**Product**
A floor-standing robot arm with a claw that picks foreign objects (steel, timber, scrap belt) off a moving ore belt and drops them in a waste box.

**Who needs it and why**
Mines and crushing plants, where one bar can slit a belt or jam a crusher and people still pick by hand. We are a young system builder and need the first arms working on customers' belts soon. We supply the camera, cabinet and fence.

**Volume and price**
- 60 a year
- Middle-priced: buyers compare it with general-purpose robots

**What it must do**
- 50 kg class, lifting pieces of up to 38 kg
- Grip pieces from 10 to 130 mm across, round or flat
- Pick 1.9 m from its vertical axis with the claw plumb; the belt lies 0.5 m above the arm's foot
- Lean the claw 30° any way, at any heading, 1.5 m out, for light pieces
- Keep up with a belt at 1.5 m/s
- Turn through at least 320°, so the waste box can stand almost anywhere
- Take ore lying 20 mm higher than the camera reported, without a fault stop
- On loss of power or air, stay where it is and keep hold of the piece

**Site**
- Stands beside the belt; nothing fixed above it
- Fixed part within 800 × 650 mm, without plugged-in cables
- Arm and claw under 700 kg
- Wet ore dust and hose-down: IP65
- 400 V three-phase, 6 kW; compressed air at 0.5 MPa

**Must fit**
- Tool flange to ISO 9409-1-100-6-M8, so that customers can fit other tools

**Service**
- Parts that wear on the ore are changed on site with hand tools

**Design reasoning**

**What 38 kg on a belt asks for**

I allow 0.4 g of acceleration with the full piece, so the claw must hold 38 × 9.81 × 1.4 = 520 N. The claw should weigh about 15 kg, which puts 53 kg on the flange. The toes hang 634 mm below the wrist centre, so over a belt at 0.5 m the wrist works 554 mm above the shoulder axis.

**Beside the belt, not over it**

A gantry would stand over the belt, which the brief rules out. A four-axis palletising arm keeps its tool plumb and cannot lean it. Six axes in series do both from one foot.

Axis 2 lies 215 mm out and 580 mm up. A pick at 1.9 m needs √(1,685² + 554²) = 1,774 mm from there to the wrist. The upper arm is 900 mm; the forearm, 1,080 mm long and offset by 200, spans 1,098 mm. Together they give 1,998 mm. An upper arm under 675 mm would not reach.

**Weight far out is paid for at the shoulder**

Each kilogram at the wrist costs axis 2 about 20 N·m at full stretch. So elbow housing, forearm and wrist body are aluminium A356, while base, turret and upper arm are ductile iron. The upper arm holds the elbow from one side only and is twisted by it, so iron's higher modulus is worth its weight there.

With the arm level and straight, the load asks 53 × 9.81 × 2.0 = 1,040 N·m. The links add about 2,050 (estimated at 95 kg at 0.45 m, 90 at 1.0, 30 at 1.55 and 15 at 2.0).

| Axis | Needed, N·m | Rated, N·m | What sets the rating |
|---|---|---|---|
| 1 | about 900 at 0.4 g, 1.9 m out | 1,960 | reducer |
| 2 | about 3,100 held, claw plumb; 3,400 with it straight out | 3,600 | reducer; peak 7,800 |
| 3 | about 1,000 held, claw plumb; 1,300 with it straight out | 1,450 | motor: 15 × 121 × 0.8 |
| 4 | about 277, claw level | 295 | motor: 4 × 92 × 0.8 |
| 5 | about 277, claw level | 281 | reducer |
| 6 | 37, piece 100 mm off centre | 140 | reducer |

Axes 4 and 5 have almost nothing left with a full piece held level. A larger wrist would load every axis behind it, so I limit the use instead: full loads travel plumb, at 0.4 g at most.

The claw hangs about 50 mm from the middle of reducer 2's bearing pair, so the one-sided arm tilts that bearing little. Reducer 4's bearing takes about 700 N·m of tilt with the claw plumb and 1,000 with it straight out, against 1,764.

**Leads through the middle, motors beside**

A motor on the centre line of axis 1 would block the leads. Motor 1 therefore stands on the turret, within the small footprint, and drives a hollow reducer through a 30:105 gear pair. The total ratio of 122 gives 150°/s at 3,050 rpm. That is 3.9 m/s at 1.5 m, enough to catch a 1.5 m/s belt. Axis 4 is built the same way; motors 2 and 3 sit coaxially.

Motors 5 and 6 could sit behind the elbow, but would need concentric shafts down the forearm. I put them in the forearm, 265 and 382 mm from axis 5, each with a toothed belt under a side cover. Axis 6 then turns a little with axis 5, which the controller corrects.

Four wrist leads pass axis 4 in a 28.6 mm bore and form a six-turn coil of 46 mm radius. A full turn makes it five or seven turns, at 55 or 39 mm. The claw's conduit runs outside, in bows.

**Soft castings under hard screws**

Reducer 5 peaks at 433 N·m on eight M8 screws at 27 mm radius: 2.0 kN each. At a friction of 0.12 that needs 16.7 kN of preload, or 240 MPa under a plain head, too much for as-cast A356. A 42CrMo4 hub takes those screws and passes the torque to twelve M6 at 58 mm radius, where 5.2 kN each will do. At the forearm's flange, thick washers spread 17 kN over 283 mm², which is 60 MPa.

**A full turn with a hard end**

A fixed stop with two 60 mm buffers, a 50 mm block between them and a 24 mm rib would take 194 mm of a 218 mm radius, or 51°, leaving 309°. That misses 320°. So the rib swings a loose dog through 21° on to its buffers, and the turret keeps 360°. Each acetal buffer crushes at 46 × 19 mm × 90 MPa = 79 kN; over 30 mm that absorbs 2.4 kJ, against an estimated 1.9 kJ.

**A claw that hooks, and gives way**

Friction alone is a poor grip on wet steel. Each jaw has three tines joined by a toe that stands 10 mm proud and hooks under the piece. A parallel gripper would put its slides close to the ore, so the jaws pivot in bushes. A 100 mm cylinder pulls 7,363 mm² × 0.5 MPa = 3,680 N through crossed links, and its 50 mm stroke opens the toes from 1 to 151 mm.

For high ore the claw slides up 25 mm on two rods against a return spring of about 110 to 230 N. Drag at the toes loads the guide bushes with 18 times itself, because they sit only 46 mm apart. Plain bushes at a friction of 0.1 would hold back 1.8 times the drag and could jam. Ball bushes at 0.005 cost a tenth of it.

The valve has two solenoids, so it stays put without power, and a non-return inlet traps the air. Every motor has a spring-applied brake.

**Sixty a year**

Sand casting suits this number: patterns are affordable, die-casting tools are not, and welded links would need stress relief and much the same milling. It asks for 1 to 2° of draft on most walls, about 3 mm of stock on most machined faces and cores for the hollows. The tines are investment-cast in 420 stainless, with toe and barbs hardened. Most flat parts are laser-cut; hubs, pins and shafts are turned. Motor hood and battery cover are printed in PA12, without tooling. Motors, reducers, belts, bushes, cylinder and valve are bought.

**Building and servicing it**

The turret with reducer 1 goes on to the base, then shoulder drive, upper arm, built-up elbow, forearm and wrist. The harness is drawn in before the hood and the belt covers close. The claw comes from the bench in two halves: the top plate with its guides is screwed to the flange, then the lower half with cylinder and jaws is hung in it. Tines come off with two clipped pins each, drifted out of a press fit. The encoders' batteries sit behind four screws outside the connector panel.

**Check against the brief**

- 38 kg, 50 kg class: met by the arm, plumb and at up to 0.4 g, by calculation; the grip falls short on some flat pieces, as the next line says. The flange carries about 53 kg.
- 10 to 130 mm, round or flat: missed in part. Rounds of 10 to 110 mm should resist about 1,800 N; larger ones are to be tested. Flat pieces that the toes cannot get under slip at about 320 N when thin, and carry the full load only from about 105 mm up. A pressure booster ahead of the arm's air inlet must give at least 0.5 × 520 / 320 = 0.81 MPa, and valve, jaws and links be recalculated. Pull tests must set the margin; the ISO 21287 cylinder stops at 1.0 MPa, so beyond 1.0 / 0.81 = 1.23 the claw must be widened for a larger one.
- 1.9 m reach: met, 2.13 m.
- 30° lean at 1.5 m: met in reach, as the worst case puts the wrist 1.82 m out. Whether the conduit's loop at the wrist follows to every heading is to be tested.
- 1.5 m/s belt: axis speed is enough; tracking to be tested.
- 320° turn: met, 360°.
- Ore 20 mm high: met in travel, 25 mm; that the controller doesn't take the spring's push for a collision is to be tested.
- Loss of power or air: provided for on loss of power, though the maker must still confirm the brakes' holding torque (motor 2 needs 3,400 / 161 = 21 N·m); missed on a lasting loss of air; how long trapped air holds is to be tested. As it leaks in the end, the cylinder needs a spring-applied rod lock that holds the boosted pull, at least 7,363 × 0.81 = 5,960 N; its length and weight are to be worked out.
- Nothing fixed above the belt: met, only the base is fixed, beside it.
- 800 × 650 mm: met, 695 × 550.
- Under 700 kg: met, 612 kg estimated.
- IP65: to be tested on motors, reducers, sockets, base and belt rooms. The leads' ways through upper arm and hood are open and drain, and the claw's valve, which is hosed down with the claw, is bought to IP65.
- 400 V, 6 kW: met by a cap. The motors' ratings total 14 kW, so the controller caps the total draw, cabinet included, at 6 kW. Lifting a full piece with axis 2 at 60°/s takes 3,100 × 1.047 / 0.8 = 4.1 kW at the motor, which fits under it and leaves 1.9 kW for losses in motor and drive, the other axes and the cabinet. The cycle time this costs is to be worked out, and draw and tracking are to be tested under the cap.
- Air at 0.5 MPa: met; the grip is sized for it, flat pieces under about 105 mm apart.
- Tool flange: met, six M8 on a 100 mm circle, with a 63 mm recess and an 8 mm dowel.
- Wear parts: met by layout; time on site to be tested.
- Middle price: not costed; quotes for castings and bought units must be set against general-purpose robots.
- First arms soon: not shown; those quotes must also give delivery times.

Two axes stop early to give their buffers room. If axis 2 went to 135° from upright, an overrun low behind the base would meet the connector box before its buffer. So its range ends at 122°, at the cost of some low reach. The arm touches the buffer at 123° and can crush it over 36 mm, or 11°; at 134° it is still about 10 mm clear of the box. On a level floor, though, the elbow grounds first: at 120° its axis is 580 + 900 × cos 120° = 130 mm up, and its hub has a radius of 134 mm. So the foot needs a plinth, its height to be worked out, or range and buffer must end earlier. Plugged-in leads stand farther out than the box, so cells should still not work low behind the base.

If the elbow went 80° forward from the pose as drawn, its neck would meet the upper arm when the buffer had absorbed about 0.58 kJ, against 0.55 from an overrun. A margin like axis 1's asks for 1.25 × 0.55 = 0.69 kJ. So the range ends at 76°, which adds 10.6 mm of travel. The buffer can then crush over 25 mm, half its length, at 34 × 9.7 mm × 90 MPa = 30 kN, and absorbs 0.74 kJ.

**Open points**

Not yet in the model that follows:

- holding up its release: booster, rod lock, plinth or earlier stop for axis 2

design.py (build123d, millimetres) builds the pieces and their assembly, and ends with product, the parts list, where each made piece names the folder of its shop programs. Part 1 of 6:

FILE: design.py
"""Six-axis arm of the 50 kg class with a sprung pneumatic claw, for picking foreign objects off an ore belt."""
import functools
import math
from bisect import bisect
from itertools import accumulate
from types import SimpleNamespace as Sizes

from build123d import *


# ---------------------------------------------------------------- axes and pose
SHOULDER_OUT, SHOULDER_UP = 215, 580  # axis 2 from axis 1, and from the foot
UPPER_ARM, ELBOW_OFFSET, FOREARM, WRIST_TO_FLANGE = 900, 200, 1080, 185
LEAN, DROOP, CLAW_YAW = 22, 22, -23  # upper arm from upright, forearm from level, claw from the arm's plane
RANGES = {"swivel": (-180, 180), "shoulder": (-90 - LEAN, 122 - LEAN), "elbow": (-180, 76), "roll": (-360, 360),
          "pitch": (-125 - (90 - DROOP), 125 - (90 - DROOP)), "turn": (-360, 360)}

# ---------------------------------------------------------------- shop sizes
STOCK, DRAFT, LEAD_IN, PLAY = 3, 2, 0.5, 0.04  # on castings; degrees; chamfer; off a pilot's diameter
WIDE_PLAY, RING_PLAY, RING_GRIP, TUBE_GRIP = 0.1, 0.02, 0.01, 0.09  # off a large turned pilot; round a bearing; on its journal; off the bore for a pressed tube
SEAL_LEAD = (2, 30)  # length and angle of the cone that leads an O-ring into its bore
BUSH_GRIP, DOWEL_GRIP = 0.04, 0.03  # on the outside of a bronze bush, r7; on a dowel's shank
INSERT_LAYER = 7.94  # a gland's rubber insert has two
INSERT = 2 * INSERT_LAYER
PITCH = {3: 0.5, 4: 0.7, 5: 0.8, 6: 1, 8: 1.25, 10: 1.5, 12: 1.75, 16: 2}
TAP_DRILL = {3: 2.5, 4: 3.3, 5: 4.2, 6: 5, 8: 6.8, 10: 8.5, 12: 10.2, 16: 14}
CLEAR = {3: 3.4, 4: 4.5, 5: 5.5, 6: 6.6, 8: 9, 10: 11, 12: 13.5, 16: 17.5}
HEAD = {3: (5.5, 2.5), 4: (7, 3), 5: (8.5, 4), 6: (10, 5), 8: (13, 6), 10: (16, 8), 12: (18, 10), 16: (24, 14)}  # ISO 4762: head, key
BUTTON = {3: (5.7, 1.65, 2), 4: (7.6, 2.2, 2.5), 5: (9.5, 2.75, 3), 6: (10.5, 3.3, 4), 8: (14, 4.4, 5), 10: (17.5, 5.5, 6)}  # ISO 7380: head, height, key
KEYS = {12: (4, 7.8), 14: (5, 9.3), 19: (6, 12.3), 22: (8, 14.3), 35: (10, 20.8)}  # DIN 6885: width, and the hub's keyway from the axis
DIAMOND = (0.4, 0.65)  # half diagonals of a dowel's head, in diameters: its two lands are a fifth of one wide
WASHER = (8.4, 21, 4)  # DIN 7349, M8: 17 kN press 60 MPa
CENTRE = ((0, 0),)


def polar(r, angle):
    return r * math.cos(math.radians(angle)), r * math.sin(math.radians(angle))


def ring(pcd, count, start=None):
    """Points on a pitch circle; they straddle the first axis unless a start angle is given."""
    return [polar(pcd / 2, (180 / count if start is None else start) + k * 360 / count) for k in range(count)]


def corners(x, y):
    return [(x, y), (-x, y), (-x, -y), (x, -y)]


# ---------------------------------------------------------------- bought drive units
# Servo motors with brake and encoder: z = 0 is the flange face, the shaft points to -z.
LARGE = Sizes(side=180, pilot=114.3, pilot_high=3, holes=ring(200, 4), m=12, flange=18, shaft=35, reach=79, stator=200, brake=280, length=340,
              bearing=(40, 80, 18), plug=36, kg=24, torque=25.5, seal=(40, 52, 5), name="AC servo motor 400 V 4 kW 16 A, 25.5 Nm at 1500 rpm, 3500 rpm at most, 180 flange, oil seal on the shaft")
SHORT = Sizes(**vars(LARGE) | dict(stator=140, brake=196, length=240, kg=23, torque=28.4, seal=None, name="AC servo motor 400 V 4.4 kW 18 A, 28.4 Nm at 1500 rpm, 3500 rpm at most, 180 flange, short frame"))
MIDDLE = Sizes(side=130, pilot=110, pilot_high=5, holes=ring(145, 4), m=8, flange=12, shaft=22, reach=55, stator=122, brake=162, length=196,
               bearing=(25, 52, 15), plug=30, kg=11, torque=15, seal=None, name="AC servo motor 400 V 2.3 kW 8 A, 15 Nm at 1500 rpm, 3000 rpm at most, 130 flange")
SMALL = Sizes(side=80, pilot=70, pilot_high=3, holes=ring(90, 4), m=6, flange=8, shaft=19, reach=35, stator=82, brake=115, length=140,
              bearing=(20, 42, 12), plug=14, kg=3.3, torque=3.2, seal=None, name="AC servo motor 400 V 1 kW 3.4 A, 3.2 Nm at 3000 rpm, 6000 rpm at most, 80 flange")
SEALED = Sizes(**vars(SMALL) | dict(stator=102, brake=135, length=160, kg=3.9, torque=4, seal=(20, 32, 5),
                                    name="AC servo motor 400 V 1.25 kW 3.2 A, 4 Nm at 3000 rpm, 4500 rpm at most, 80 flange, oil seal on the shaft"))
# Reducers: z = 0 is the seat of the case's flange, the output faces +z. Profiles are (diameter, z).
SWIVEL = Sizes(flange=350, flange_z=(0, 22), pilot=300, body=300, back=-8, nose=95, holes=ring(326, 12, 0), m=12, oring=(-4, 3),
               out=260, front=115, start=3, out_holes=ring(200, 12), out_m=12, dowel=(12, 100), bore=[(104.2, 3), (104.2, 96), (80, 96), (80, 115)],
               input=[(80, -18), (96 - PLAY, -18), (96 - PLAY, -12), (140, -12), (140, 2.8), (104, 2.8), (104, 95.8), (80, 95.8)], throat=141,
               bearings=(14, 70), bearing=(14, 18), ratio=34.86, kg=54, name="hollow cycloidal reducer 34.86:1, 1960 Nm, 350 flange")
SHOULDER = Sizes(flange=310, flange_z=(0, 22), pilot=262, body=250, back=-58, nose=37, holes=ring(288, 16), m=12, oring=(-8, 3),
                 out=220, front=54, start=-52, out_holes=ring(168, 10), out_m=16, dowel=(12, 84), bore=[(55.2, -52), (55.2, -11), (36.2, -11), (36.2, 54)],
                 input=[(35, -96), (51, -96), (55, -92), (55, -12), (36, -12), (36, 40), (13.5, 40), (13.5, -24), (35, -24)], throat=56,
                 bearings=(-46, 12), bearing=(10, 18), ratio=161, kg=40, name="cycloidal reducer 161:1, 3600 Nm, 310 flange")
ELBOW = Sizes(flange=240, flange_z=(0, 18), pilot=196, body=184, back=-48, nose=34, holes=ring(218, 12), m=10, oring=(-8, 3),
              out=160, front=50, start=-42, out_holes=ring(124, 10), out_m=12, dowel=(10, 62), bore=[(35.2, -42), (35.2, -31), (22.2, -31), (22.2, 50)],
              input=[(22, -95), (32, -95), (35, -91), (35, -32), (22, -32), (22, 38), (9, 38), (9, -47), (22, -47)], throat=36,
              bearings=(-38, 14), bearing=(8, 14), ratio=121, kg=19, name="cycloidal reducer 121:1, 1570 Nm, 240 flange")
ROLL = Sizes(flange=220, flange_z=(0, 18), pilot=182, body=172, back=-55, nose=26, holes=ring(202, 8), m=10, oring=(-8, 2),
             out=150, front=40, start=-49, out_holes=ring(96, 8), out_m=10, dowel=(8, 62), bore=[(46.2, -49), (46.2, 26), (37, 26), (37, 40)],
             input=[(37, -70), (42 - PLAY, -70), (42 - PLAY, -65), (66, -65), (66, -55), (46, -55), (46, 25), (37, 25)], throat=47,
             bearings=(-45, 8), bearing=(7, 14), ratio=32.54, kg=14.6, name="hollow cycloidal reducer 32.54:1, 490 Nm, tilting moment 1764 Nm, 220 flange")
PITCH_UNIT = Sizes(flange=136, flange_z=(-8, 0), pilot=110, body=110, back=-8, nose=15, holes=ring(124, 12), m=5, oring=(6, 2),
                   out=90, front=32, start=0, out_holes=ring(54, 8), out_m=8, dowel=(6, 39), bore=[(70.2, 0), (70.2, 14), (0, 14), (0, 32)],
                   input=[(0, -34.7), (14, -34.7), (14, -17), (20, -17), (20, 1), (70, 1), (70, 13), (0, 13)], throat=20.2,
                   bearings=(2,), bearing=(5, 10), ratio=100, kg=3.2, name="strain wave reducer size 32, 100:1, 281 Nm, with crossed roller bearing and input shaft")
TURN = Sizes(flange=116, flange_z=(0, 16), pilot=86, body=86, back=-28, nose=16, holes=ring(104, 8), m=5, oring=(-6, 2),
             out=66, front=24, start=-22, out_holes=ring(42, 8), out_m=6, dowel=(6, 26), bore=[(58.2, -22), (58.2, -4), (22, -4), (22, 24)],
             input=[(14, -37), (30, -37), (30, -21), (58, -21), (58, -7), (22, -7), (22, -19), (14, -19)], throat=31,
             bearings=(1.5,), bearing=(12, 13), ratio=100, kg=1.7, name="strain wave reducer size 25, 100:1, 140 Nm, with crossed roller bearing 60x90x13")
PILOT_DEEP, CARRIER_DEEP = 16, 4  # how far a case and an output flange enter their seats

# ---------------------------------------------------------------- gears and belts
SWIVEL_GEARS = Sizes(module=2, pinion=30, wheel=105, wide=20, hub=(50, 18), set_m=8, pilot=96, recess=(150, 8), holes=ring(118, 6), m=6, motor=LARGE)
ROLL_GEARS = Sizes(module=1.5, pinion=24, wheel=68, wide=14, hub=(31, 8), set_m=4, pilot=42, recess=(68, 5), holes=ring(55, 6), m=4, motor=SEALED)
for pair in (SWIVEL_GEARS, ROLL_GEARS):
    pair.apart = pair.module * (pair.pinion + pair.wheel) / 2
BACKLASH = 0.08
MITRE = Sizes(module=2, teeth=20, face=9, mount=37, hub=34, bore=12, screw_at=31)
BELT_PITCH, BELT_WIDE, BELT_BACK, MOTOR_TEETH, WRIST_TEETH = 5, 15, 1.7, 24, 30  # HTD 5M
PITCH_BELT, TURN_BELT, PULLEY_Y, PULLEY_WIDE = 665, 900, 91, 18


def belt_centres(length):
    """Centre distance of the two pulleys for a belt of that length."""
    b = length - BELT_PITCH * (MOTOR_TEETH + WRIST_TEETH) / 2
    return (b + math.sqrt(b * b - 2 * (BELT_PITCH * (WRIST_TEETH - MOTOR_TEETH) / math.pi) ** 2)) / 4


PITCH_MOTOR_X, TURN_MOTOR_X = FOREARM - belt_centres(PITCH_BELT), FOREARM - belt_centres(TURN_BELT)

# ---------------------------------------------------------------- base
FOOT, FOOT_HIGH, FOOT_CORNER, BASE_R, BASE_WALL, BASE_HIGH = 550, 30, 45, 220, 15, 276
SWIVEL_SEAT = 280
DECK_TOP, DECK_UNDER = SWIVEL_SEAT - SWIVEL.front + CARRIER_DEEP, 140
ANCHORS = corners(238, 180) + corners(180, 238)  # M20
FOOT_DOWELS = [(0, 250), (0, -250)]
LIFT_HOLES = corners(90, 248)  # for four eye bolts ISO 3266 M16
FLOOR = Sizes(r=225, thick=3.04, recess=8)  # the plate that shuts the base from below
CUP_DRAIN_Z, GREASE_DRAIN = DECK_TOP + 9, Sizes(r=119, d=7, z=152)  # the grease leaves through the reducer's output and the deck
# Axis 1 ends on a dog, which a rib under the turret swings on to one of two buffers; so the turret makes its full turn.
DOG = Sizes(z=62, long=235, wide=50, thick=19.05, swing=10.5, bush=(16, 22, 20), buffer_at=197, pad=(148, 210, 20), boss=(56, 36), rib=24)
PAD_BEVEL = Sizes(r=252, angle=30)  # a cone from the base's top takes the corners of the dog's pad out of the upper arm's overrun
LIMIT_SEATS = Sizes(z=235, angles=range(60, 301, 30), holes=[(0, 20), (0, -20)])  # two M12 each, for blocks that shorten the turn
BOX_BACK, BOX_WIDE, BOX_HIGH, PANEL_UP = 375, 276, 164, 85
FLOOR_SCREWS = [polar(FLOOR.r - 10, a) for a in range(-135, 136, 30)] + [(x, side * y) for x, y in ((-225, 130), (-295, 130), (-365, 128), (-367, 45)) for side in (1, -1)]
PANEL, PANEL_WINDOW, PANEL_THICK = (246, 138), (206, 102), 4.76
PANEL_SCREWS = corners(113, 60) + [(0, 60), (0, -60)]
SOCKETS = [Sizes(at=(-70, -14), flange=69.9, screws=corners(27.8, 27.8), hole=60), Sizes(at=(-8, -20), flange=50.8, screws=corners(19.85, 19.85), hole=42)]  # MIL-DTL-5015, shells 40 and 28
AIR_INLET, EARTH_STUD, LUG = (-70, 36), (-12, 32), Sizes(washer=0.6, thick=0.8, arm=11, barrel=14)
CELLS, CELL_PEGS = [(-5, -26), (17, -26)], [(-6, 2.75), (6, 49.25)]  # the holders' plus pins, and their pegs from there
BOARD_PINS = [(-31, -1.25), (-31, 1.25)]  # plus, minus
BOARD, BOARD_AT, BOARD_HOLES, BOARD_THICK, STANDOFF = (76, 84), (70, 0), corners(33, 37), 1.6, 12
BATTERY_COVER = Sizes(size=(102, 104), high=35, wall=3.5, corner=6, screws=corners(45, 46))  # on the panel's outside, so that the cells are changed with four screws
GROMMET, GROMMET_AT = Sizes(bore=3.2, d=6), (-42.5, 0)  # for the board's two wires, from the board's middle
BOX_DRAIN = (-330, 20)  # a breather drain, low in the side of the connector box
SWIVEL_TUBE = Sizes(stock=76.2, d=76, bore=66.68, long=192, seal=(76, 95, 10))
ROLL_TUBE = Sizes(stock=38.1, d=35, bore=28.58, long=163, seal=(35, 47, 7))
# A gland shuts each tube where the leads stand still: on the turret, and on the elbow's bulkhead. The seat takes a tenth or more off the rubber's section.
SWIVEL_GLAND = Sizes(d=88, collar=92, throat=65, seat=70, insert=73, spread=1.22, floor=343, boss=(104, 348), screws=ring(80, 4, 60), m=4)
ROLL_GLAND = Sizes(block=(54, 84, 33), relief=(40, 14), throat=25, seat=32, insert=33.5, spread=1, screws=[(0, 35), (0, -35)], m=5)
GLAND_PLATE = 3.04
# Each motor's power lead and encoder lead: diameter, and place in the bundle; the same in the roll tube, and for the claw's conduit.
BUNDLE = {"swivel": [(13, *polar(20, 15)), (6, *polar(22, -20))], "shoulder": [(13, *polar(20, 65)), (6, *polar(22, 100))], "elbow": [(10, 0, 0), (6, *polar(10, 180))],
          "roll": [(8, *polar(9.2, 135)), (6, *polar(10, 90))], "pitch": [(8, *polar(9.2, 45)), (6, *polar(10, 0))], "turn": [(8, *polar(9.2, -45)), (6, *polar(10, -90))]}
ROLL_BUNDLE = {"pitch": [(8, 5, 5), (6, 5, -5)], "turn": [(8, -5, 5), (6, -5, -5)]}
CONDUIT, CONDUIT_PLACE, CLIP_UP, PACKING = 16, polar(19, 225), 22, 20
RISER_LEADS = sum(BUNDLE.values(), [(CONDUIT, *CONDUIT_PLACE)])
SWIVEL_GLAND.leads, ROLL_GLAND.leads = RISER_LEADS, sum(ROLL_BUNDLE.values(), [])
RISER = Sizes(d=60, squeeze=2.4, high=63, r=150, angle=225, z=410)  # the clamps on all leads, in the base and above axis 1
TRUNK_D, WRIST_LEADS_D = 25, 19  # the leads of axes 3 to 6, and of 5 and 6, as their clamps squeeze them

# ---------------------------------------------------------------- turret
DISC_R, DISC_TOP, GEAR_ROOM, GEAR_ROOM_TOP, SWIVEL_SEAL_Z, GEAR_BOSS_TOP = 255, 325, 224, 316, 333, 336
MOTOR1_ANGLE, MOTOR1_Z, PINION_ROOM, PINION_FLOOR = 105, 372, 72, 289
CHEEK_Y, CHEEK_FAR, WEB_FAR, SHOULDER_HUB_R = 95, 22, 63, 172
CHEEK_HEEL, CHEEK_NAPE, CHEEK_TOE, CHEEK_KNEE = (-218, 356), 160, 292, 120  # the nape is an angle on the hub
SHOULDER_SEAT_Y, MOTOR2_Y, SHOULDER_SEAL = 58, 45, (55, 72, 8)
# On axes 2 and 3 a cast lug crushes a buffer against the end of a cast rib. The lugs' places are angles on upper arm and elbow housing.
STOP = Sizes(sleeve=(6.2, 8, 12.7), head_room=12, lug=40, shoulder_r=186, shoulder_lug=80, shoulder_lug_y=98, elbow_r=152, elbow_lug=42)
# Each buffer is struck on its end; acetal crushes at 90 MPa. A steel sleeve takes each screw's preload
SWIVEL_BUFFER = Sizes(size=(60, 46, 19.05), screws=[(-20, 12), (-20, -12)], foot=None)  # 79 kN over 30 mm, 2.4 kJ; an overrun brings 1.9
SHOULDER_BUFFER = Sizes(size=(70, 50, 15.88), screws=[(-25, 13), (-25, -13)], foot=(24, 3), rib=(54, 16))  # 58 kN over 36 mm, 2.1 kJ; an overrun brings 1.6
ELBOW_BUFFER = Sizes(size=(50, 34, 12.7), screws=[(-13, 0)], foot=None, rib=(38, 13))  # the lug meets 9.7 of its thickness: 30 kN over 25 mm, 0.74 kJ; an overrun brings 0.55
# Zeroing: one pin passes through both links of axes 1 to 3; a gauge with two pins bridges the seam of axes 4 to 6
ZERO = Sizes(d=6, deep=8, apart=25, swivel=(0, -203), ear_d=10, shoulder_r=176, shoulder=270, elbow_r=136, roll_x=258, pitch_y=65, turn_z=151)
CHANNEL = (376, 496, DISC_TOP - 14)  # under the disc: inside, outside, roof
SCALLOP = Sizes(r=42, at=polar(DISC_R, -35), corner=10)  # in the disc's rim: it leaves the upper arm room while that crushes its forward buffer
POST_X, POST_Y, POST_TOP, CLAMP_Z = -236, -45, 396, 382
CLAMP = Sizes(bore=48, outside=62, stand=42, wide=96, ear=11, screws=38, thick=19.05)

# ---------------------------------------------------------------- upper arm: x forward, z along the link, the outer face toward -y
ARM_HUB_R, ARM_FRONT_ARC, ARM_BACK_ARC = (146, 116), 3100, 1750
ARM_OUTER, ARM_PARTING, ARM_INNER, ARM_PAD, ARM_BOSS_Y, ARM_WALL = 240, 135, 115, 100, 108, 11
ARM_TIP_Y, ARM_FLAT, ARM_PAD_Z, ARM_BEVEL = 176, (150, 680), (260, 738), (18, 28)
ARM_PAD_CORNER = 35  # the elbow's neck passes it while it crushes its forward buffer
ARM_CLIPS, ARM_CLIP_Y = [(18, 152), (18, 778)], 190  # hold the harness where it enters and leaves
ARM_DRAINS = [(x + side, z) for x, z in ARM_CLIPS for side in (-16, 16)]  # they also hold the casting on the machine
RECESS_Y, RECESS_COVER, RECESS_RIM = 160, 3.04, 6
# The ears for the zeroing pins: each one's outline and hole, as (radius, angle) about its hub.
EARS = [Sizes(z=0, outline=[(130, 278), (200, 283), (196, 298), (136, 330)], hole=(ZERO.shoulder_r, 290)),
        Sizes(z=UPPER_ARM, outline=[(100, 8), (156, 17), (160, 38), (100, 54)], hole=(ZERO.elbow_r, 36))]
RECESSES = [Sizes(z=0, unit=SHOULDER, d=228, neck=(18, 128, 58), pocket=196, floor=140, boss=256, screws=ring(212, 8)),
            Sizes(z=UPPER_ARM, unit=ELBOW, d=174, neck=(17, 785, 62), pocket=146, floor=142, boss=200, screws=ring(160, 8))]

# ---------------------------------------------------------------- elbow housing: x along the forearm, from axis 3
ELBOW_HUB_R, ELBOW_NEAR, ELBOW_FAR, ELBOW_SEAT_Y, MOTOR3_Y, ELBOW_SEAL = 134, 97, 22, 62, 40, (35, 47, 7)
BARREL_R, BARREL_FRONT, ROLL_SEAT_X, BULKHEAD, MOTOR4_X = 120, 268, 215, (120, 133), 122
# Rows (x, bottom, top, far side, near side, fullness) of the neck that flows from the hub into the barrel.
NECK = [(-70, -90, 108, -16, 86, 5), (0, -112, 162, -17, 89, 5), (60, -96, 208, -24, 92, 4.5), (118, -20, 268, -66, 99, 3),
        (160, 50, 314, -108, 116, 2.3), (200, 76, 320, -119, 120, 2), (236, 80, 320, -120, 120, 2), (BARREL_FRONT + STOCK, 80, 320, -120, 120, 2)]
CASE = Sizes(near=62, far=116, bottom=140, top=300, corner=34, front=186)  # gear case, and the hood behind it
NECK_POCKET, NECK_POCKET_D = (124, 68), 48  # cored from the far side
HOOD_BACK, HOOD_WALL, HOOD_EAR, HOOD_SCREWS = 0, 4, 10, [(-42, 270), (92, 270), (-44, 158)]
ELBOW_CLAMP, ELBOW_CLAMP_Y, ELBOW_CLAMP_ANGLE = (168, 228), 124, -30
ELBOW_CLIP_X, FOREARM_CLIP_X, TIE_X, SLEEVE_D = 250, 790, 989, 52
HUB = Sizes(d=226, back=BARREL_FRONT + 2, neck=170, floor=274, room=116, pilot=130)

# ---------------------------------------------------------------- forearm: x along axis 4, from above axis 3
FLANGE_X, FLANGE_THICK, FLANGE_R, FOREARM_WALL = 333, 18, 106, 8
ROOT = Sizes(r=74, end=464, flare=(396, 85), rib=18, spot=(22, 6.4))  # the floor of the screws' pockets, the flare between them, half a rib, and the cut for each washer
CONE = [(ROOT.end, ROOT.r), (580, 66), (660, 63)]
FOREARM_SCREWS = [polar(94, quarter + a) for quarter in range(0, 360, 90) for a in (22.5, 45, 67.5)]
FOREARM_DOWEL = (8, 94)
FORK_BACK, FORK_WAIST, FORK, FORK_Y = 650, 945, (68, 62, 86), 85  # half heights at the back, the waist and axis 5
FORK_GAP, FORK_BOSS_Y, CROTCH_X, ROOM_Y, WRIST_SEAT_Y = 73, 58, 940, 66, 74
MOTOR_PLATE, MOTOR_WINDOW, PLATE_SCREWS = (130, 88, 6.35), (90, 86), corners(53, 24)
HAND_HOLE, HAND_HOLES_X = 76, (636, 878)  # at the plugs of motor 6 in the near wall, and of motor 5 in the far one
CONE_HOLDER = Sizes(x=608, y=-44)  # grips the wrist's leads just inside the near hand hole
COIL = Sizes(r=46, turns=6, pitch=32, opening=(0.5, 47))  # those leads' coil for axis 4; the turns and extra length in which it opens
GASKET, COVER_HIGH, COVER_SCREW_SEAT = 0.8, 37, 7
# Levels (height, half heights at the back, the waist and axis 5) of the belt cover and of its hollow.
COVER = [(-STOCK, 68.3, 62.3, 86.3), (8, 67, 61, 85), (19, 59, 52, 80), (29, 43, 34, 68), (34, 30, 19, 54)]
COVER_ROOM = [(-STOCK - 1, 53, 47, 71), (8, 51, 45, 69), (18, 45, 38, 64), (25, 37, 29, 54), (29, 29, 21, 46)]
# The raised blade on the cover: its lower edge sweeps up over the ring round the cap.
BLADE = Sizes(back=612, lower=[(640, -26), (844, -15), (1050, 44)], upper=[(640, 32), (850, 30), (1050, 48)], high=22, flanks=(28, 12), ring=(104, 10))
COVER_SCREWS = [(x, side * z) for x, z in ((616, 50), (690, 59.5), (770, 58), (850, 56.5), (925, 55), (1072, 78)) for side in (1, -1)] + [(FOREARM + x, z) for x, z in (polar(78.5, 35), polar(78.5, -35))]
CAP_D, CAP_WIDE, CAP_PROUD = 90, 8, 1  # end cap VK 90x8 in an H8 bore

# ---------------------------------------------------------------- wrist: from the wrist centre, axis 6 along -z
WRIST_R, WRIST_Y, NOSE_R, NOSE_END, NOSE_RELIEF = 76, 56, 70, 141, 180
WRIST_BORE, WRIST_FLOOR_Y, TURN_SEAT_Z = 72, 31.5, 128
# Both joints of the steel hub on reducer 5 slip at 750 Nm, at a friction of 0.12; the peak is 433
PITCH_HUB = Sizes(flange=132, face=55, seat=43, spigot=100, back=30, holes=ring(116, 12), heads=6.5, dowel=(8, 58))
NOSE_BEAD, NOSE_PLUG_Z = (3, 10), 90  # height and width of the bead at the nose's end
BEAD_NOTCH, BEAD_NOTCHES = 9, ring(151, 8)
TRUNNION = Sizes(flange=96, thick=6, seat=46, holes=ring(84, 6), bearing=(50, 72, 12), bearing_y=68, seal=(56, 80, 8), seal_y=59)
FAR_SEAT = Sizes(pilot=100, oring=(6, 2))  # the bearing housing's, finished through the reducer's seat in the same holding
SLEEVE = Sizes(d=46, flange=72, seat=76, holes=ring(59, 4))
SHAFT_BEARING, SHAFT_BEARINGS_AT, SHAFT_END = (15, 32, 9), (37, 73), PULLEY_Y + PULLEY_WIDE  # 6002
SEAL_RING_D, SEAL_RING_END, FLANGE_SEAL = 123, 165, (74, 90, 8)
TOOL_FLANGE = Sizes(d=125, thick=18, holes=ring(100, 6), recess=(63, 6), dowel=(8, 50))  # ISO 9409-1-100-6-M8

# ---------------------------------------------------------------- claw: from the flange face, the jaws swing in its xz plane
PLATE, PLATE_THICK, PLATE_DROP, YIELD = (300, 200), 7.94, 160, 25
GUIDES, GUIDE_SCREWS = [(105, 0), (-105, 0)], ring(54, 4)
GUIDE = Sizes(d=44, collar=(52, 22), flange=(64, 8), spigot=42, top=14, end=-76, foot=(42, 15, 42), pad=(25, 40, 3))
STOP_WASHER = (8.4, GUIDE.pad[1], 3)  # wider than the guide housing's bore, on whose rim the claw hangs
BALL_BUSH, WIPER = (25, 35, 40), (25, 35, 4)  # KH 2540 with seals, two to a guide
CUP = Sizes(bore=46, floor=2, long=10.8)  # the centring ring holds the return spring's upper end
SPRING_SEAT = Sizes(d=48, thick=1.5, post=36, spigot=(12, 2.5))  # in the cylinder's rear centring hole, ISO 21287
SPRINGS, EYE_DROP = corners(104, 69), 66
CYLINDER = Sizes(bore=100, side=113.5, high=117, rod=25, screws=corners(44.5, 44.5), stroke=50, yaw=45)  # ISO 21287; the bore is chosen for the rated load
JAW_PIVOT, JAW_SPACER, JAW_PIN, CROSSHEAD_PIN = (60, -192), (47, -226), (31, -314), (-28, -232)  # each jaw's links cross to the far pin of the crosshead
JAW_Y, JAW_THICK, PIN_D, SPACER_D = 37, 6.35, 10, 12.7
JAW = [(41, -174), (79, -174), (79, -246), (56, -316), (31, -368), (11, -368), (14, -324), (20, -292), (33, -234)]
WEB = Sizes(top=-191, high=46, thick=3.04, hole=22)
# Each jaw ends in a toe that hooks under the piece; shut, the toes meet and leave a hollow between the barbs.
TINES = Sizes(tip=(0.5, -449), toe=(10, 7), lean=1, top=-327, neck=-369, shoulder=-386, wide=120, thick=(8, 16), pins=[(30, -337), (21, -358)], lug=12,
              ribs=(5, 15, 2.5), window=(-354, -384, -448, 28))  # ribs: count, pitch, depth; window: top, widest place, point, width
VALVE_AT, VALVE_SCREWS, VALVE_INLET = (48, 86), [(-18, 0), (18, 0)], (0, -19, 30)
PLATE_CLIPS = [((68, -78), 82), ((82, 36), 65)]  # place and heading of the two clips that take the conduit's pull
PIVOT_BLOCK, BLOCK_SCREWS, BUSH, ROD_BUSH = (146, 73, 38), corners(66, 28), (10, 14, 12), (25, 32, 30)
CROSSHEAD, LINK_WIDE, LINK_THICK = (76, 25, 24), 20, 7.94
LINK_BUSH, FELT, SHIM, PIN_FITS = (10, 12, 8), (10, 16, 1), (10, 16, 0.5), (9.96, 10.03)  # each eye has a bush between two felt rings; a pin's running and pressed sizes

# ---------------------------------------------------------------- frames of the links, and the faces on them
ARM_AT = Pos(SHOULDER_OUT, 0, SHOULDER_UP) * Rot(0, LEAN, 0)
ELBOW_AT = ARM_AT * Pos(0, 0, UPPER_ARM) * Rot(0, DROOP - LEAN, 0)
FOREARM_AT = ELBOW_AT * Pos(0, 0, ELBOW_OFFSET)
WRIST_AT = FOREARM_AT * Pos(FOREARM, 0, 0) * Rot(0, -DROOP, 0)
CLAW_AT = WRIST_AT * Pos(0, 0, -WRIST_TO_FLANGE) * Rot(0, 0, CLAW_YAW)


def up(z, x=0, y=0):
    return Plane((x, y, z), (1, 0, 0), (0, 0, 1))


def down(z, x=0, y=0):
    return Plane((x, y, z), (1, 0, 0), (0, 0, -1))


def near(y, x=0, z=0):
    """A face that looks to -y, y before the middle plane."""
    return Plane((x, -y, z), (1, 0, 0), (0, -1, 0))


def far(y, x=0, z=0):
    return Plane((x, y, z), (1, 0, 0), (0, 1, 0))


def front(x, y=0, z=0):
    return Plane((x, y, z), (0, 1, 0), (1, 0, 0))


def rear(x, y=0, z=0):
    return Plane((x, y, z), (0, 1, 0), (-1, 0, 0))


def radial(r, angle, z, lean=0):
    """A face that looks outward from the z axis, and up by lean."""
    flat, rise = polar(1, lean)
    return Plane((*polar(r, angle), z), (*polar(1, angle + 90), 0), (*polar(flat, angle), rise))


def base_wall(angle, z, lean=0):
    return radial(BASE_R - z * math.tan(math.radians(DRAFT)), angle, z, lean)


def stop_gap(r, buffer):
    """The angle from the middle of a lug to the middle of the buffer that it touches."""
    return math.degrees(math.asin((STOP.lug + buffer.size[0]) / 2 / r))


def stop_angles(low, high, r, buffer):
    """Where two buffers stand on a circle, so that a lug on it meets them a degree past low and high."""
    return low - stop_gap(r, buffer) - 1, high + stop_gap(r, buffer) + 1


def buffer_places(angles, r):
    """Each buffer's +x end faces the lug."""
    return [Pos(*polar(r, a)) * Rot(0, 0, a + turn) for a, turn in zip(angles, (90, -90))]


MOTOR1_FACE = up(MOTOR1_Z, *polar(SWIVEL_GEARS.apart, MOTOR1_ANGLE)).rotated((0, 0, MOTOR1_ANGLE))
MOTOR2_FACE, MOTOR3_FACE = far(MOTOR2_Y, SHOULDER_OUT, SHOULDER_UP), far(MOTOR3_Y)
MOTOR4_FACE = rear(MOTOR4_X, ROLL_GEARS.apart, ELBOW_OFFSET)
SHOULDER_SEAT, ELBOW_SEAT, ROLL_SEAT = near(SHOULDER_SEAT_Y, SHOULDER_OUT, SHOULDER_UP), near(ELBOW_SEAT_Y), front(ROLL_SEAT_X, 0, ELBOW_OFFSET)
PANEL_FACE, POST_FACE = rear(-BOX_BACK, 0, PANEL_UP), rear(POST_X, POST_Y, CLAMP_Z)
SHOULDER_STOPS = stop_angles(*[STOP.shoulder_lug - LEAN - a for a in RANGES["shoulder"][::-1]], STOP.shoulder_r, SHOULDER_BUFFER)
ELBOW_STOPS = stop_angles(*[a - STOP.elbow_lug for a in RANGES["elbow"]], STOP.elbow_r, ELBOW_BUFFER)
CHEEK_FACE, ARM_STOP_FACE, DOG_FACE = near(CHEEK_Y, SHOULDER_OUT, SHOULDER_UP), far(-ARM_INNER, 0, UPPER_ARM), base_wall(0, DOG.z, DRAFT).offset(2)
BUFFERS = {"turret": buffer_places(SHOULDER_STOPS, STOP.shoulder_r), "upper arm": buffer_places(ELBOW_STOPS, STOP.elbow_r),
           "base": [Rot(0, 0, -side * DOG.swing) * Pos(side * (DOG.wide + SWIVEL_BUFFER.size[0]) / 2, DOG.buffer_at) * Rot(0, 0, 90 + side * 90) for side in (1, -1)]}
BUFFER_SIZES = {"turret": SHOULDER_BUFFER, "upper arm": ELBOW_BUFFER, "base": SWIVEL_BUFFER}
BUFFER_SCREWS = {body: [tuple((at * Pos(*p)).position)[:2] for at in places for p in BUFFER_SIZES[body].screws] for body, places in BUFFERS.items()}
RISER_FACES = [down(DECK_UNDER - STOCK, *polar(RISER.r, RISER.angle)), far(-WEB_FAR, 0, RISER.z)]
CLAMP_SCREWS = [(CLAMP.screws, 0), (-CLAMP.screws, 0)]
ELBOW_CLAMP_FACE = Plane(near(ELBOW_CLAMP_Y, *ELBOW_CLAMP).location * Rot(0, 0, ELBOW_CLAMP_ANGLE))
ELBOW_CLIP_FACE, FOREARM_CLIP_FACE = up(ELBOW_OFFSET + BARREL_R + 5, ELBOW_CLIP_X), up(FORK[0] + 1, FOREARM_CLIP_X, -40)
PLUGS = {"swivel": (up(GEAR_BOSS_TOP), [polar(90, 200), polar(90, 22)]), "shoulder": (MOTOR2_FACE, [(0, 104), (0, -104)]),
         "elbow": (MOTOR3_FACE.offset(STOCK), [(0, 80), (0, -80)]), "roll": (rear(BULKHEAD[0], 0, ELBOW_OFFSET), [(-8, -57), (-8, 57)])}  # to fill, vent and drain
SWIVEL_DRAIN, BOX_DRAIN_FACE = base_wall(90, GREASE_DRAIN.z), far(BOX_WIDE / 2, *BOX_DRAIN)
WRIST_PLUGS = [radial(r, angle, z) for r, z in ((WRIST_R, 0), (NOSE_R, -NOSE_PLUG_Z)) for angle in (0, 180)]  # for the mitre gears and for reducer 6


# ================================================================ features
FEATURES, _work = {}, []  # for each piece, its machined features in the order in which they are drawn


def piece(make):
    """Builds a piece once, and files its features under the id of the built piece."""
    @functools.wraps(make)
    def built(*sizes):
        key = (make.__name__, *map(repr, sizes))
        if key not in _built:
            _work.clear()
            _built[key] = make(*sizes)
            FEATURES[id(_built[key])] = list(_work)
        return _built[key]
    return built


_built = {}


def spun(profile):
    """The solid that a profile of (diameter, z) sweeps about z."""
    points = [(d / 2, 0, z) for k, (d, z) in enumerate(profile) if (d, z) != profile[k - 1]]
    return Solid.revolve(Face(Wire.make_polygon(points)), 360, Axis.Z)


def broken(profile, edge):
    """The profile with a chamfer on each square outer corner."""
    points = [Vector(d / 2, z) for d, z in profile]
    way = math.copysign(1, sum(a.cross(b).Z for a, b in zip(points, points[1:] + points[:1])))
    out = []
    for a, b, c in zip(points[-1:] + points, points, points[1:] + points[:1]):
        u, v = (a - b).normalized(), (c - b).normalized()
        sharp = edge and b.X > 0 and abs(u.dot(v)) < 0.01 and way * v.cross(u).Z > 0 and min((a - b).length, (c - b).length) > 2 * edge
        out += [b + u * edge, b + v * edge] if sharp else [b]
    return [(round(2 * p.X, 4), round(p.Y, 4)) for p in out]


def turned(profile, edge=LEAD_IN):
    """Revolves a profile of (diameter, z) about z, with its corners broken."""
    _work.append(Sizes(kind="turned", profile=broken(profile, edge)))
    add(spun(_work[-1].profile))


def groove(d, start, end, outside):
    """A plunged groove round a turned piece."""
    _work.append(Sizes(kind="groove", d=d, start=start, end=end))
    add(spun([(d, start), (outside + 1, start), (outside + 1, end), (d, end)]), mode=Mode.SUBTRACT)


def _cut(kind, face, points, tool, **sizes):
    _work.append(Sizes(kind=kind, face=face, points=list(points), **sizes))
    add([tool.moved(face.location * Pos(x, y)) for x, y in points], mode=Mode.SUBTRACT)


def seat(face, d, depth=0, points=CENTRE, above=STOCK, cored=0, fit=False, lead=(LEAD_IN, 45)):
    """A milled round seat or spot face, from above the face down to depth. A fit is H7 and has a lead-in of a length and an angle."""
    mouth = d + 2 * lead[0] * math.tan(math.radians(lead[1]))
    cone = [(d, -lead[0]), (mouth, 0), (mouth, 0.01), (d, 0.01)] if fit else []
    _cut("seat", face, points, spun([(0, -depth), (d, -depth), *cone, (d, above + 0.02), (0, above + 0.02)]), d=d, depth=depth, above=above, cored=cored, fit=fit, lead=lead)


def mouth(face, d, lead=(LEAD_IN, 45)):
    """The lead-in at the far end of a seat that is finished from its other side."""
    _cut("mouth", face, CENTRE, spun([(0, -lead[0]), (d, -lead[0]), (d + 2 * lead[0] * math.tan(math.radians(lead[1])), 0), (0, 0)]), d=d, lead=lead)


def pocket(face, size, corner, depth=0, points=CENTRE, above=STOCK, open=False):
    """A milled pocket with round corners; an open one only takes the stock off a face."""
    outline = Wire.make_rect(*size)
    floor = Face(outline.fillet_2d(corner, outline.vertices())).moved(Pos(0, 0, -depth))
    _cut("pocket", face, points, Solid.extrude(floor, (0, 0, depth + above + 0.02)), size=size, corner=corner, depth=depth, above=above, open=open)


def tip(d):
    return d / 2 / math.tan(math.radians(59))


def drilled(face, points, d, depth, ream=False, past=2):
    """Holes with their full diameter to depth, and the drill's point below. Under a reamer the drill goes on by past."""
    pilot, past = (d - (0.3 if d <= 13 else 0.5), past) if ream else (d, 0)
    profile = [(0, 0.5), (d, 0.5), (d, -depth), (pilot, -depth), (pilot, -depth - past), (0, -depth - past - tip(pilot))]
    _cut("reamed" if ream else "drilled", face, points, spun(profile), d=d, pilot=pilot, depth=depth, deep=depth + past)


def tapped(face, points, m, depth, deep=None):
    """Threads to depth, drilled three pitches deeper."""
    pilot, deep = TAP_DRILL[m], deep or depth + 3 * PITCH[m]
    profile = [(0, 0.5), (m, 0.5), (m, -depth), (pilot, -depth), (pilot, -deep), (0, -deep - tip(pilot))]
    _cut("tapped", face, points, spun(profile), d=m, pilot=pilot, depth=depth, deep=deep)


def dowel_hole(face, dowel, past=2):
    """Clocks a flange; dowel is its diameter and its place on the face's first axis."""
    drilled(face, [(dowel[1], 0)], dowel[0], dowel[0], ream=True, past=past)


def zero_hole(face, point=(0, 0), depth=ZERO.deep):
    drilled(face, [point], ZERO.d, depth, ream=True, past=0)


def keyway(shaft, start, end):
    wide, to = KEYS[shaft]
    _work.append(Sizes(kind="keyway", wide=wide, to=to, start=start, end=end))
    add(Solid.make_box(to, wide, end - start, Plane((0, -wide / 2, start))), mode=Mode.SUBTRACT)


def key(shaft, start, end):
    """The parallel key that stands in a bought shaft."""
    wide, to = KEYS[shaft]
    add(Solid.make_box(to - 0.3, wide - PLAY, end - start, Plane((0, -(wide - PLAY) / 2, start))))


def boss(face, d, long, points=CENTRE, draft=DRAFT):
    """Round bosses whose tops lie on the face, widening by their draft over their length."""
    cone = spun([(0, 0), (d, 0), (d + 2 * long * math.tan(math.radians(draft)), -long), (0, -long)])
    add([cone.moved(face.location * Pos(x, y)) for x, y in points])


def stop_rib(angles, r, buffer):
    """The rib that backs two buffers, on the side of their circle where the lug never comes."""
    with BuildSketch() as rib:
        SlotArc(Edge.make_circle(r, start_angle=angles[1], end_angle=angles[0] + 360), buffer.rib[0])
        with Locations(*buffer_places(angles, r)):
            Rectangle(buffer.size[0], 2 * buffer.rib[0], mode=Mode.SUBTRACT)
    return rib.sketch


def stop_lug(r, angle, buffer, end):
    """It reaches out to the radius end. Its flanks lean, so that they meet the buffers' ends flat."""
    cos, sin = polar(1, stop_gap(r, buffer))
    flank = [(x, (x * sin - buffer.size[0] / 2) / cos) for x in (end, r - 26)]
    with BuildSketch() as lug:
        Polygon(*flank, *[(x, -y) for x, y in flank[::-1]], align=None, rotation=angle)
        fillet(lug.vertices(), 3)
    return lug.sketch


def edges_on(part, face):
    """The outer edges of the part that lie in the plane."""
    return [e for f in part.faces().filter_by(face) if abs(face.to_local_coords(f.center()).Z) < 1e-4 for e in f.outer_wire().edges()]


def creases(part):
    """The edges at which two faces meet at an angle."""
    sides = {}
    for face in part.faces():
        for edge in face.edges():
            sides.setdefault(edge, []).append(face.normal_at(edge @ 0.5))
    return [edge for edge, normals in sides.items() if len(normals) == 2 and normals[0].get_angle(normals[1]) > 10]


def section(x, y0, y1, z0, z1, n):
    """An outline across X at x, widest at z = 0 and leaning in from there by the draft. n: 2 an ellipse, 6 nearly square."""
    y, half, edges = (y0 + y1) / 2, (y1 - y0) / 2, []
    for high in (z1, z0):
        lean = math.tan(math.radians(DRAFT)) * abs(high) * min(n - 2, 1)
        turns = [k * math.pi / 400 for k in range(401)]
        rise = [abs(math.sin(t)) ** (2 / n) if 0 < k < 400 else 0 for k, t in enumerate(turns)]
        fine = [Vector(x, y + (half - lean * r) * math.copysign(abs(math.cos(t)) ** (2 / n), math.cos(t)), high * r) for t, r in zip(turns, rise)]
        run = [0, *accumulate((b - a).length for a, b in zip(fine, fine[1:]))]
        spots = [(bisect(run, s := run[-1] * k / 12) - 1, s) for k in range(1, 12)]
        points = [fine[0], *(fine[i] + (fine[i + 1] - fine[i]) * ((s - run[i]) / (run[i + 1] - run[i])) for i, s in spots), fine[-1]]
        ways = [Vector(0, -lean, way * high).normalized() * (run[-1] / 12) for way in (1, -1)]
        edges.append(Edge.make_spline(points, ways, parameters=list(range(13)), scale=False))
    return Wire(edges)


def flowing(rows, at, count=20):
    """A smooth solid through rows (x, y0, y1, z0, z1, n), lofted at even steps on curves that never overshoot them."""
    steps = [b[0] - a[0] for a, b in zip(rows, rows[1:])]
    rates = [[(v - u) / h for u, v in zip(a, b)] for a, b, h in zip(rows, rows[1:], steps)]
    slopes = [rates[0], *([2 * p * q / (p + q) if p * q > 0 else 0 for p, q in zip(a, b)] for a, b in zip(rates, rates[1:])), rates[-1]]
    wires = []
    for i in range(count):
        s, k = i * sum(steps) / (count - 1), 0
        while k < len(steps) - 1 and s > steps[k]:
            s, k = s - steps[k], k + 1
        t, h = s / steps[k], steps[k]
        row = [(1 + 2 * t) * (1 - t) ** 2 * a + t * (1 - t) ** 2 * h * p + t * t * (3 - 2 * t) * b + t * t * (t - 1) * h * q for a, b, p, q in zip(rows[k], rows[k + 1], slopes[k], slopes[k + 1])]
        wires.append(at * section(*row))
    return Solid.make_loft(wires)


# ================================================================ base
@functools.cache
def base_blank():
    """The base as it leaves the sand, with stock on its foot, deck and panel face."""
    with BuildPart() as blank:
        with BuildSketch(up(-STOCK)):
            RectangleRounded(FOOT, FOOT, FOOT_CORNER)
        extrude(amount=FOOT_HIGH + STOCK, taper=DRAFT)
        with BuildSketch(up(-STOCK)):
            with Locations((-BOX_BACK - 2 * STOCK + 0.2, 0)):
                RectangleRounded(260, BOX_WIDE, 14, align=(Align.MIN, Align.CENTER))
        extrude(amount=BOX_HIGH + STOCK, taper=1.2)
        fillet(edges_on(blank, up(BOX_HIGH)), 6)
        with BuildSketch(up(0)):
            Circle(BASE_R)
        extrude(amount=BASE_HIGH, taper=DRAFT)
        for angle in range(45, 360, 90):  # gussets
            with BuildSketch(up(FOOT_HIGH - 1).rotated((0, 0, angle))):
                with Locations((260, 0)):
                    Rectangle(140, 26)
            with BuildSketch(up(210).rotated((0, 0, angle))):
                with Locations((200, 0)):
                    Rectangle(20, 13)
            loft()
        (half, top, high), foot = DOG.pad, FOOT_HIGH - DOG.z - 12
        with BuildPart():  # the dog's pad, and the V in it that backs the buffers
            with BuildSketch(DOG_FACE.offset(high)):
                Polygon((half, top), (-half, top), (-half - 8, foot), (half + 8, foot), align=None)
            extrude(amount=-high - 80)
            with BuildSketch(DOG_FACE):
                flank = [tuple(Vector(DOG.wide / 2 + SWIVEL_BUFFER.size[0], v).rotate(Axis.Z, -DOG.swing))[:2] for v in (-100, DOG.long)]
                Polygon(*flank, *[(-u, v) for u, v in flank[::-1]], align=None)
            extrude(amount=high, mode=Mode.SUBTRACT)
            Cone(PAD_BEVEL.r + BASE_HIGH * math.tan(math.radians(PAD_BEVEL.angle)), PAD_BEVEL.r, BASE_HIGH, align=(Align.CENTER, Align.CENTER, Align.MIN), mode=Mode.INTERSECT)
        with BuildSketch(up(BASE_HIGH)):  # the cup that shields the reducer
            Circle(BASE_R - 10 - BASE_WALL)
        extrude(amount=DECK_TOP + STOCK - BASE_HIGH, taper=DRAFT, mode=Mode.SUBTRACT)
        with BuildSketch(up(-STOCK)) as hollow:
            Circle(BASE_R - BASE_WALL)
            with Locations((-BOX_BACK + BASE_WALL, 0)):
                RectangleRounded(260, BOX_WIDE - 2 * BASE_WALL, 12, align=(Align.MIN, Align.CENTER))
            fillet(hollow.vertices().filter_by_position(Axis.X, -200, -100), 20)
            with Locations((BASE_R - BASE_WALL, 0)):  # a rib for the dog's screw
                RectangleRounded(*DOG.boss, 10, mode=Mode.SUBTRACT)
        extrude(amount=DECK_UNDER, taper=DRAFT, mode=Mode.SUBTRACT)
    return blank.part


@functools.cache
def base_core():
    with BuildPart() as core:
        with BuildSketch(PANEL_FACE):
            RectangleRounded(*PANEL_WINDOW, 12)
        extrude(amount=45, both=True)
    return core.part


@piece
def make_base():
    with BuildPart() as base:
        add(base_blank())
        add(base_core(), mode=Mode.SUBTRACT)
        pocket(down(0, (FOOT / 2 - BOX_BACK - 10) / 2), (FOOT / 2 + BOX_BACK + 30, FOOT + 20), 10, open=True)
        seat(down(0), 2 * FLOOR.r + 4, FLOOR.recess, above=0, cored=2 * (BASE_R - BASE_WALL) - DOG.boss[0])
        pocket(down(0, 105 - BOX_BACK), (240, BOX_WIDE + 8), 10, FLOOR.recess, above=0)
        seat(down(DECK_UNDER), 232, above=STOCK)
        seat(up(DECK_TOP), 290)
        seat(up(DECK_TOP), SWIVEL.out, CARRIER_DEEP, above=0, fit=True)
        seat(up(DECK_TOP - CARRIER_DEEP), SWIVEL_TUBE.d - TUBE_GRIP, 19, above=0, fit=True)
        seat(up(DECK_TOP - CARRIER_DEEP - 19), SWIVEL_TUBE.bore, 7, above=0)
        pocket(PANEL_FACE, (BOX_WIDE + 20, 2 * PANEL_UP + 20), 10, above=10, open=True)
        drilled(up(FOOT_HIGH), ANCHORS, 22, FOOT_HIGH + STOCK)
        drilled(up(FOOT_HIGH), FOOT_DOWELS, 16, FOOT_HIGH + 1, ream=True)
        drilled(up(DECK_TOP - CARRIER_DEEP), SWIVEL.out_holes, CLEAR[SWIVEL.out_m], 29)
        dowel_hole(up(DECK_TOP - CARRIER_DEEP), SWIVEL.dowel, past=0)
        tapped(PANEL_FACE, PANEL_SCREWS, 6, 8, 10)
        tapped(down(FLOOR.recess), FLOOR_SCREWS, 5, 10)
        tapped(RISER_FACES[0], CENTRE, 6, 12)
        tapped(up(FOOT_HIGH), LIFT_HOLES, 16, FOOT_HIGH + 4)
        drilled(up(DECK_TOP - CARRIER_DEEP), [(0, GREASE_DRAIN.r)], GREASE_DRAIN.d, DECK_TOP - CARRIER_DEEP - GREASE_DRAIN.z - 1)
        tapped(SWIVEL_DRAIN, CENTRE, 10, 14, SWIVEL_DRAIN.origin.Y - GREASE_DRAIN.r + 5)
        for angle in (105, -105):
            drilled(base_wall(angle, CUP_DRAIN_Z), CENTRE, 12, 25)
        tapped(BOX_DRAIN_FACE, CENTRE, 12, 12, BASE_WALL + 3)
        tapped(DOG_FACE, CENTRE, 16, 31)
        tapped(DOG_FACE, BUFFER_SCREWS["base"], 6, 10)
        for angle in LIMIT_SEATS.angles:
            tapped(base_wall(angle, LIMIT_SEATS.z, DRAFT), LIMIT_SEATS.holes, 12, 24, 25)
        zero_hole(up(BASE_HIGH), ZERO.swivel)
    return base.part

def floor_outline(inset=0):
    with BuildSketch() as outline:
        Circle(FLOOR.r - inset)
        with Locations((inset - BOX_BACK, 0)):
            RectangleRounded(260, BOX_WIDE - 2 * inset, 10, align=(Align.MIN, Align.CENTER))
        fillet(outline.vertices().filter_by_position(Axis.X, -200, -100), 10 + inset)
    return outline.sketch


@piece
def make_floor_plate():
    with BuildPart() as plate:
        with BuildSketch():
            add(floor_outline())
            with Locations(*FLOOR_SCREWS):
                Circle(CLEAR[5] / 2, mode=Mode.SUBTRACT)
        extrude(amount=FLOOR.thick)
    return plate.part


@piece
def make_floor_gasket():
    with BuildPart() as gasket:
        with BuildSketch():
            add(floor_outline())
            add(floor_outline(BASE_WALL), mode=Mode.SUBTRACT)
            with Locations(*FLOOR_SCREWS):
                Circle(CLEAR[5] / 2, mode=Mode.SUBTRACT)
        extrude(amount=1)  # the screws squeeze it to GASKET
    return gasket.part


@piece
def make_stop_dog():
    with BuildPart() as dog:
        with BuildSketch() as outline:
            Rectangle(DOG.wide, DOG.long, align=(Align.CENTER, Align.MIN))
            fillet(outline.vertices().group_by(Axis.Y)[-1], 3)
            Circle(DOG.wide / 2)
        extrude(amount=DOG.thick)
        drilled(up(DOG.thick), CENTRE, DOG.bush[1] + 0.5, DOG.thick + 1)
    return dog.part


@piece
def make_buffer(kind):
    """Renewed after a crash. A foot lifts the length that crushes clear of the casting, so that the lug meets all of its end."""
    long, wide, thick = kind.size
    with BuildPart() as buffer:
        with BuildSketch():
            RectangleRounded(long, wide, 2)
        extrude(amount=thick)
        if kind.foot:
            pocket(down(0, kind.foot[0]), (long, wide + 30), 10, kind.foot[1], above=0)
        if thick > STOP.sleeve[2]:
            seat(up(thick), STOP.head_room, thick - STOP.sleeve[2], kind.screws, above=0)
        drilled(up(STOP.sleeve[2]), kind.screws, STOP.sleeve[1] + 0.1, STOP.sleeve[2] + 1)
    return buffer.part


# ================================================================ turret
def cheek_outline():
    """The cheek from the side: a straight back from the heel up to the hub, a hollow front down to the toe."""
    with BuildSketch() as cheek:
        with BuildLine():
            arc = CenterArc((SHOULDER_OUT, SHOULDER_UP), SHOULDER_HUB_R, CHEEK_NAPE, -CHEEK_NAPE - 38)
            chin = TangentArc(arc @ 1, (CHEEK_TOE, DISC_TOP - 20), tangent=arc % 1)
            Polyline(chin @ 1, (CHEEK_TOE, SWIVEL_SEAT + 4), (CHEEK_HEEL[0], SWIVEL_SEAT + 4), CHEEK_HEEL, arc @ 0)
        make_face()
        fillet(cheek.vertices().sort_by_distance(arc @ 0)[0], 120)
    return cheek.sketch


@functools.cache
def turret_disc():
    """The turret's disc and pads, which the sand itself forms."""
    with BuildPart() as disc:
        with BuildSketch(up(SWIVEL_SEAT - STOCK)) as rim:
            Circle(DISC_R + 1)
            with Locations(SCALLOP.at):
                Circle(SCALLOP.r, mode=Mode.SUBTRACT)
            fillet(rim.vertices().sort_by_distance(SCALLOP.at)[:2], SCALLOP.corner)
        extrude(amount=DISC_TOP - SWIVEL_SEAT + STOCK, taper=DRAFT)
        fillet(edges_on(disc, up(DISC_TOP)), 6)
        boss(up(GEAR_BOSS_TOP), GEAR_ROOM + 16, 14, draft=30)
        boss(up(SWIVEL_GLAND.boss[1]), SWIVEL_GLAND.boss[0], 14, draft=10)
        with BuildSketch(MOTOR1_FACE.offset(DISC_TOP - 8 - MOTOR1_Z)) as pad:  # a ring, with a rib out to each of the motor's screws
            Circle(75)
            for angle in (45, -45):
                SlotCenterToCenter(200, 34, rotation=angle)
            fillet([v for v in pad.vertices() if v.center().length < 80], 8)
        extrude(amount=MOTOR1_Z + STOCK - DISC_TOP + 8, taper=DRAFT)
        under = SWIVEL_SEAT - STOCK
        well = [(0, 0), (LARGE.pilot - 8, 0), (LARGE.pilot - 12, -46), (PINION_ROOM - 6, -56), (PINION_ROOM - 8, PINION_FLOOR - MOTOR1_Z), (0, PINION_FLOOR - MOTOR1_Z)]
        add(spun(well).moved(MOTOR1_FACE.offset(STOCK).location), mode=Mode.SUBTRACT)
        add(spun([(0, under), (SWIVEL.pilot - 8, under), (SWIVEL.pilot - 10, SWIVEL_SEAT + 5), (GEAR_ROOM + 8, SWIVEL_SEAT + 5), (GEAR_ROOM, GEAR_ROOM_TOP), (0, GEAR_ROOM_TOP)]), mode=Mode.SUBTRACT)
        inner, outer, roof = CHANNEL
        add(spun([(inner, under), (outer, under), (outer - 4, roof - 4), (outer - 12, roof), (inner + 16, roof), (inner + 8, roof - 4)]), mode=Mode.SUBTRACT)
        with Locations((-(inner + outer) / 4, 0, under)):  # the rib that swings the dog
            Box((outer - inner) / 2 + 6, DOG.rib, roof - under + 2, align=(Align.CENTER, Align.CENTER, Align.MIN))
    return disc.part


@functools.cache
def turret_cheek():
    """The cheek with the shoulder's hub, which stands between two cores."""
    with BuildPart() as cheek:
        extrude(near(CHEEK_Y) * cheek_outline(), CHEEK_Y + CHEEK_FAR, dir=(0, 1, 0))
        with BuildSketch(near(WEB_FAR)) as web:  # behind the hub only a web is left
            Polygon((-260, 260), (CHEEK_KNEE, 260), (CHEEK_KNEE, SHOULDER_UP), (CHEEK_KNEE, 800), (-260, 800), align=None)
            with Locations((SHOULDER_OUT, SHOULDER_UP)):
                Circle(SHOULDER_HUB_R, mode=Mode.SUBTRACT)
        extrude(amount=-WEB_FAR - CHEEK_FAR, mode=Mode.SUBTRACT)
        fillet([e for e in edges_on(cheek, near(CHEEK_Y)) if e.center().Z > CHEEK_HEEL[1] - 1], 7)
        with BuildSketch(near(CHEEK_Y)) as window:
            Polygon((140, DISC_TOP + 2), (266, DISC_TOP + 2), (276, 362), (140, 368), align=None)
            fillet(window.vertices(), 10)
        extrude(amount=-54, taper=DRAFT, mode=Mode.SUBTRACT)
        with BuildSketch(near(-CHEEK_FAR)) as pocket_:  # cored from the far side
            Polygon((136, DISC_TOP + 6), (274, DISC_TOP + 6), (284, 410), (310, 470), (136, 470), align=None)
            with Locations((SHOULDER_OUT, SHOULDER_UP)):
                Circle(SHOULDER_HUB_R - 14, mode=Mode.SUBTRACT)
            fillet(pocket_.vertices().filter_by_position(Axis.Y, 0, 469), 6)
        extrude(amount=48, mode=Mode.SUBTRACT)
        extrude(CHEEK_FACE * stop_rib(SHOULDER_STOPS, STOP.shoulder_r, SHOULDER_BUFFER), SHOULDER_BUFFER.rib[1], dir=CHEEK_FACE.z_dir)
        boss(MOTOR2_FACE.offset(STOCK), 236, 28, draft=20)
        with Locations((POST_X, POST_Y, DISC_TOP - 8)):
            Box(20, CLAMP.wide, POST_TOP - DISC_TOP + 8, align=(Align.MIN, Align.CENTER, Align.MIN))
        high, back = CHEEK_Y - SHOULDER_SEAT_Y + 20, SHOULDER.back - 6
        room = [(0, high), (SHOULDER.flange, high), (SHOULDER.flange, STOCK), (SHOULDER.body + 6, STOCK), (SHOULDER.body + 6, back), (170, back), (150, back - 16), (0, back - 16)]
        add(spun(room).moved(SHOULDER_SEAT.location), mode=Mode.SUBTRACT)
    return cheek.part
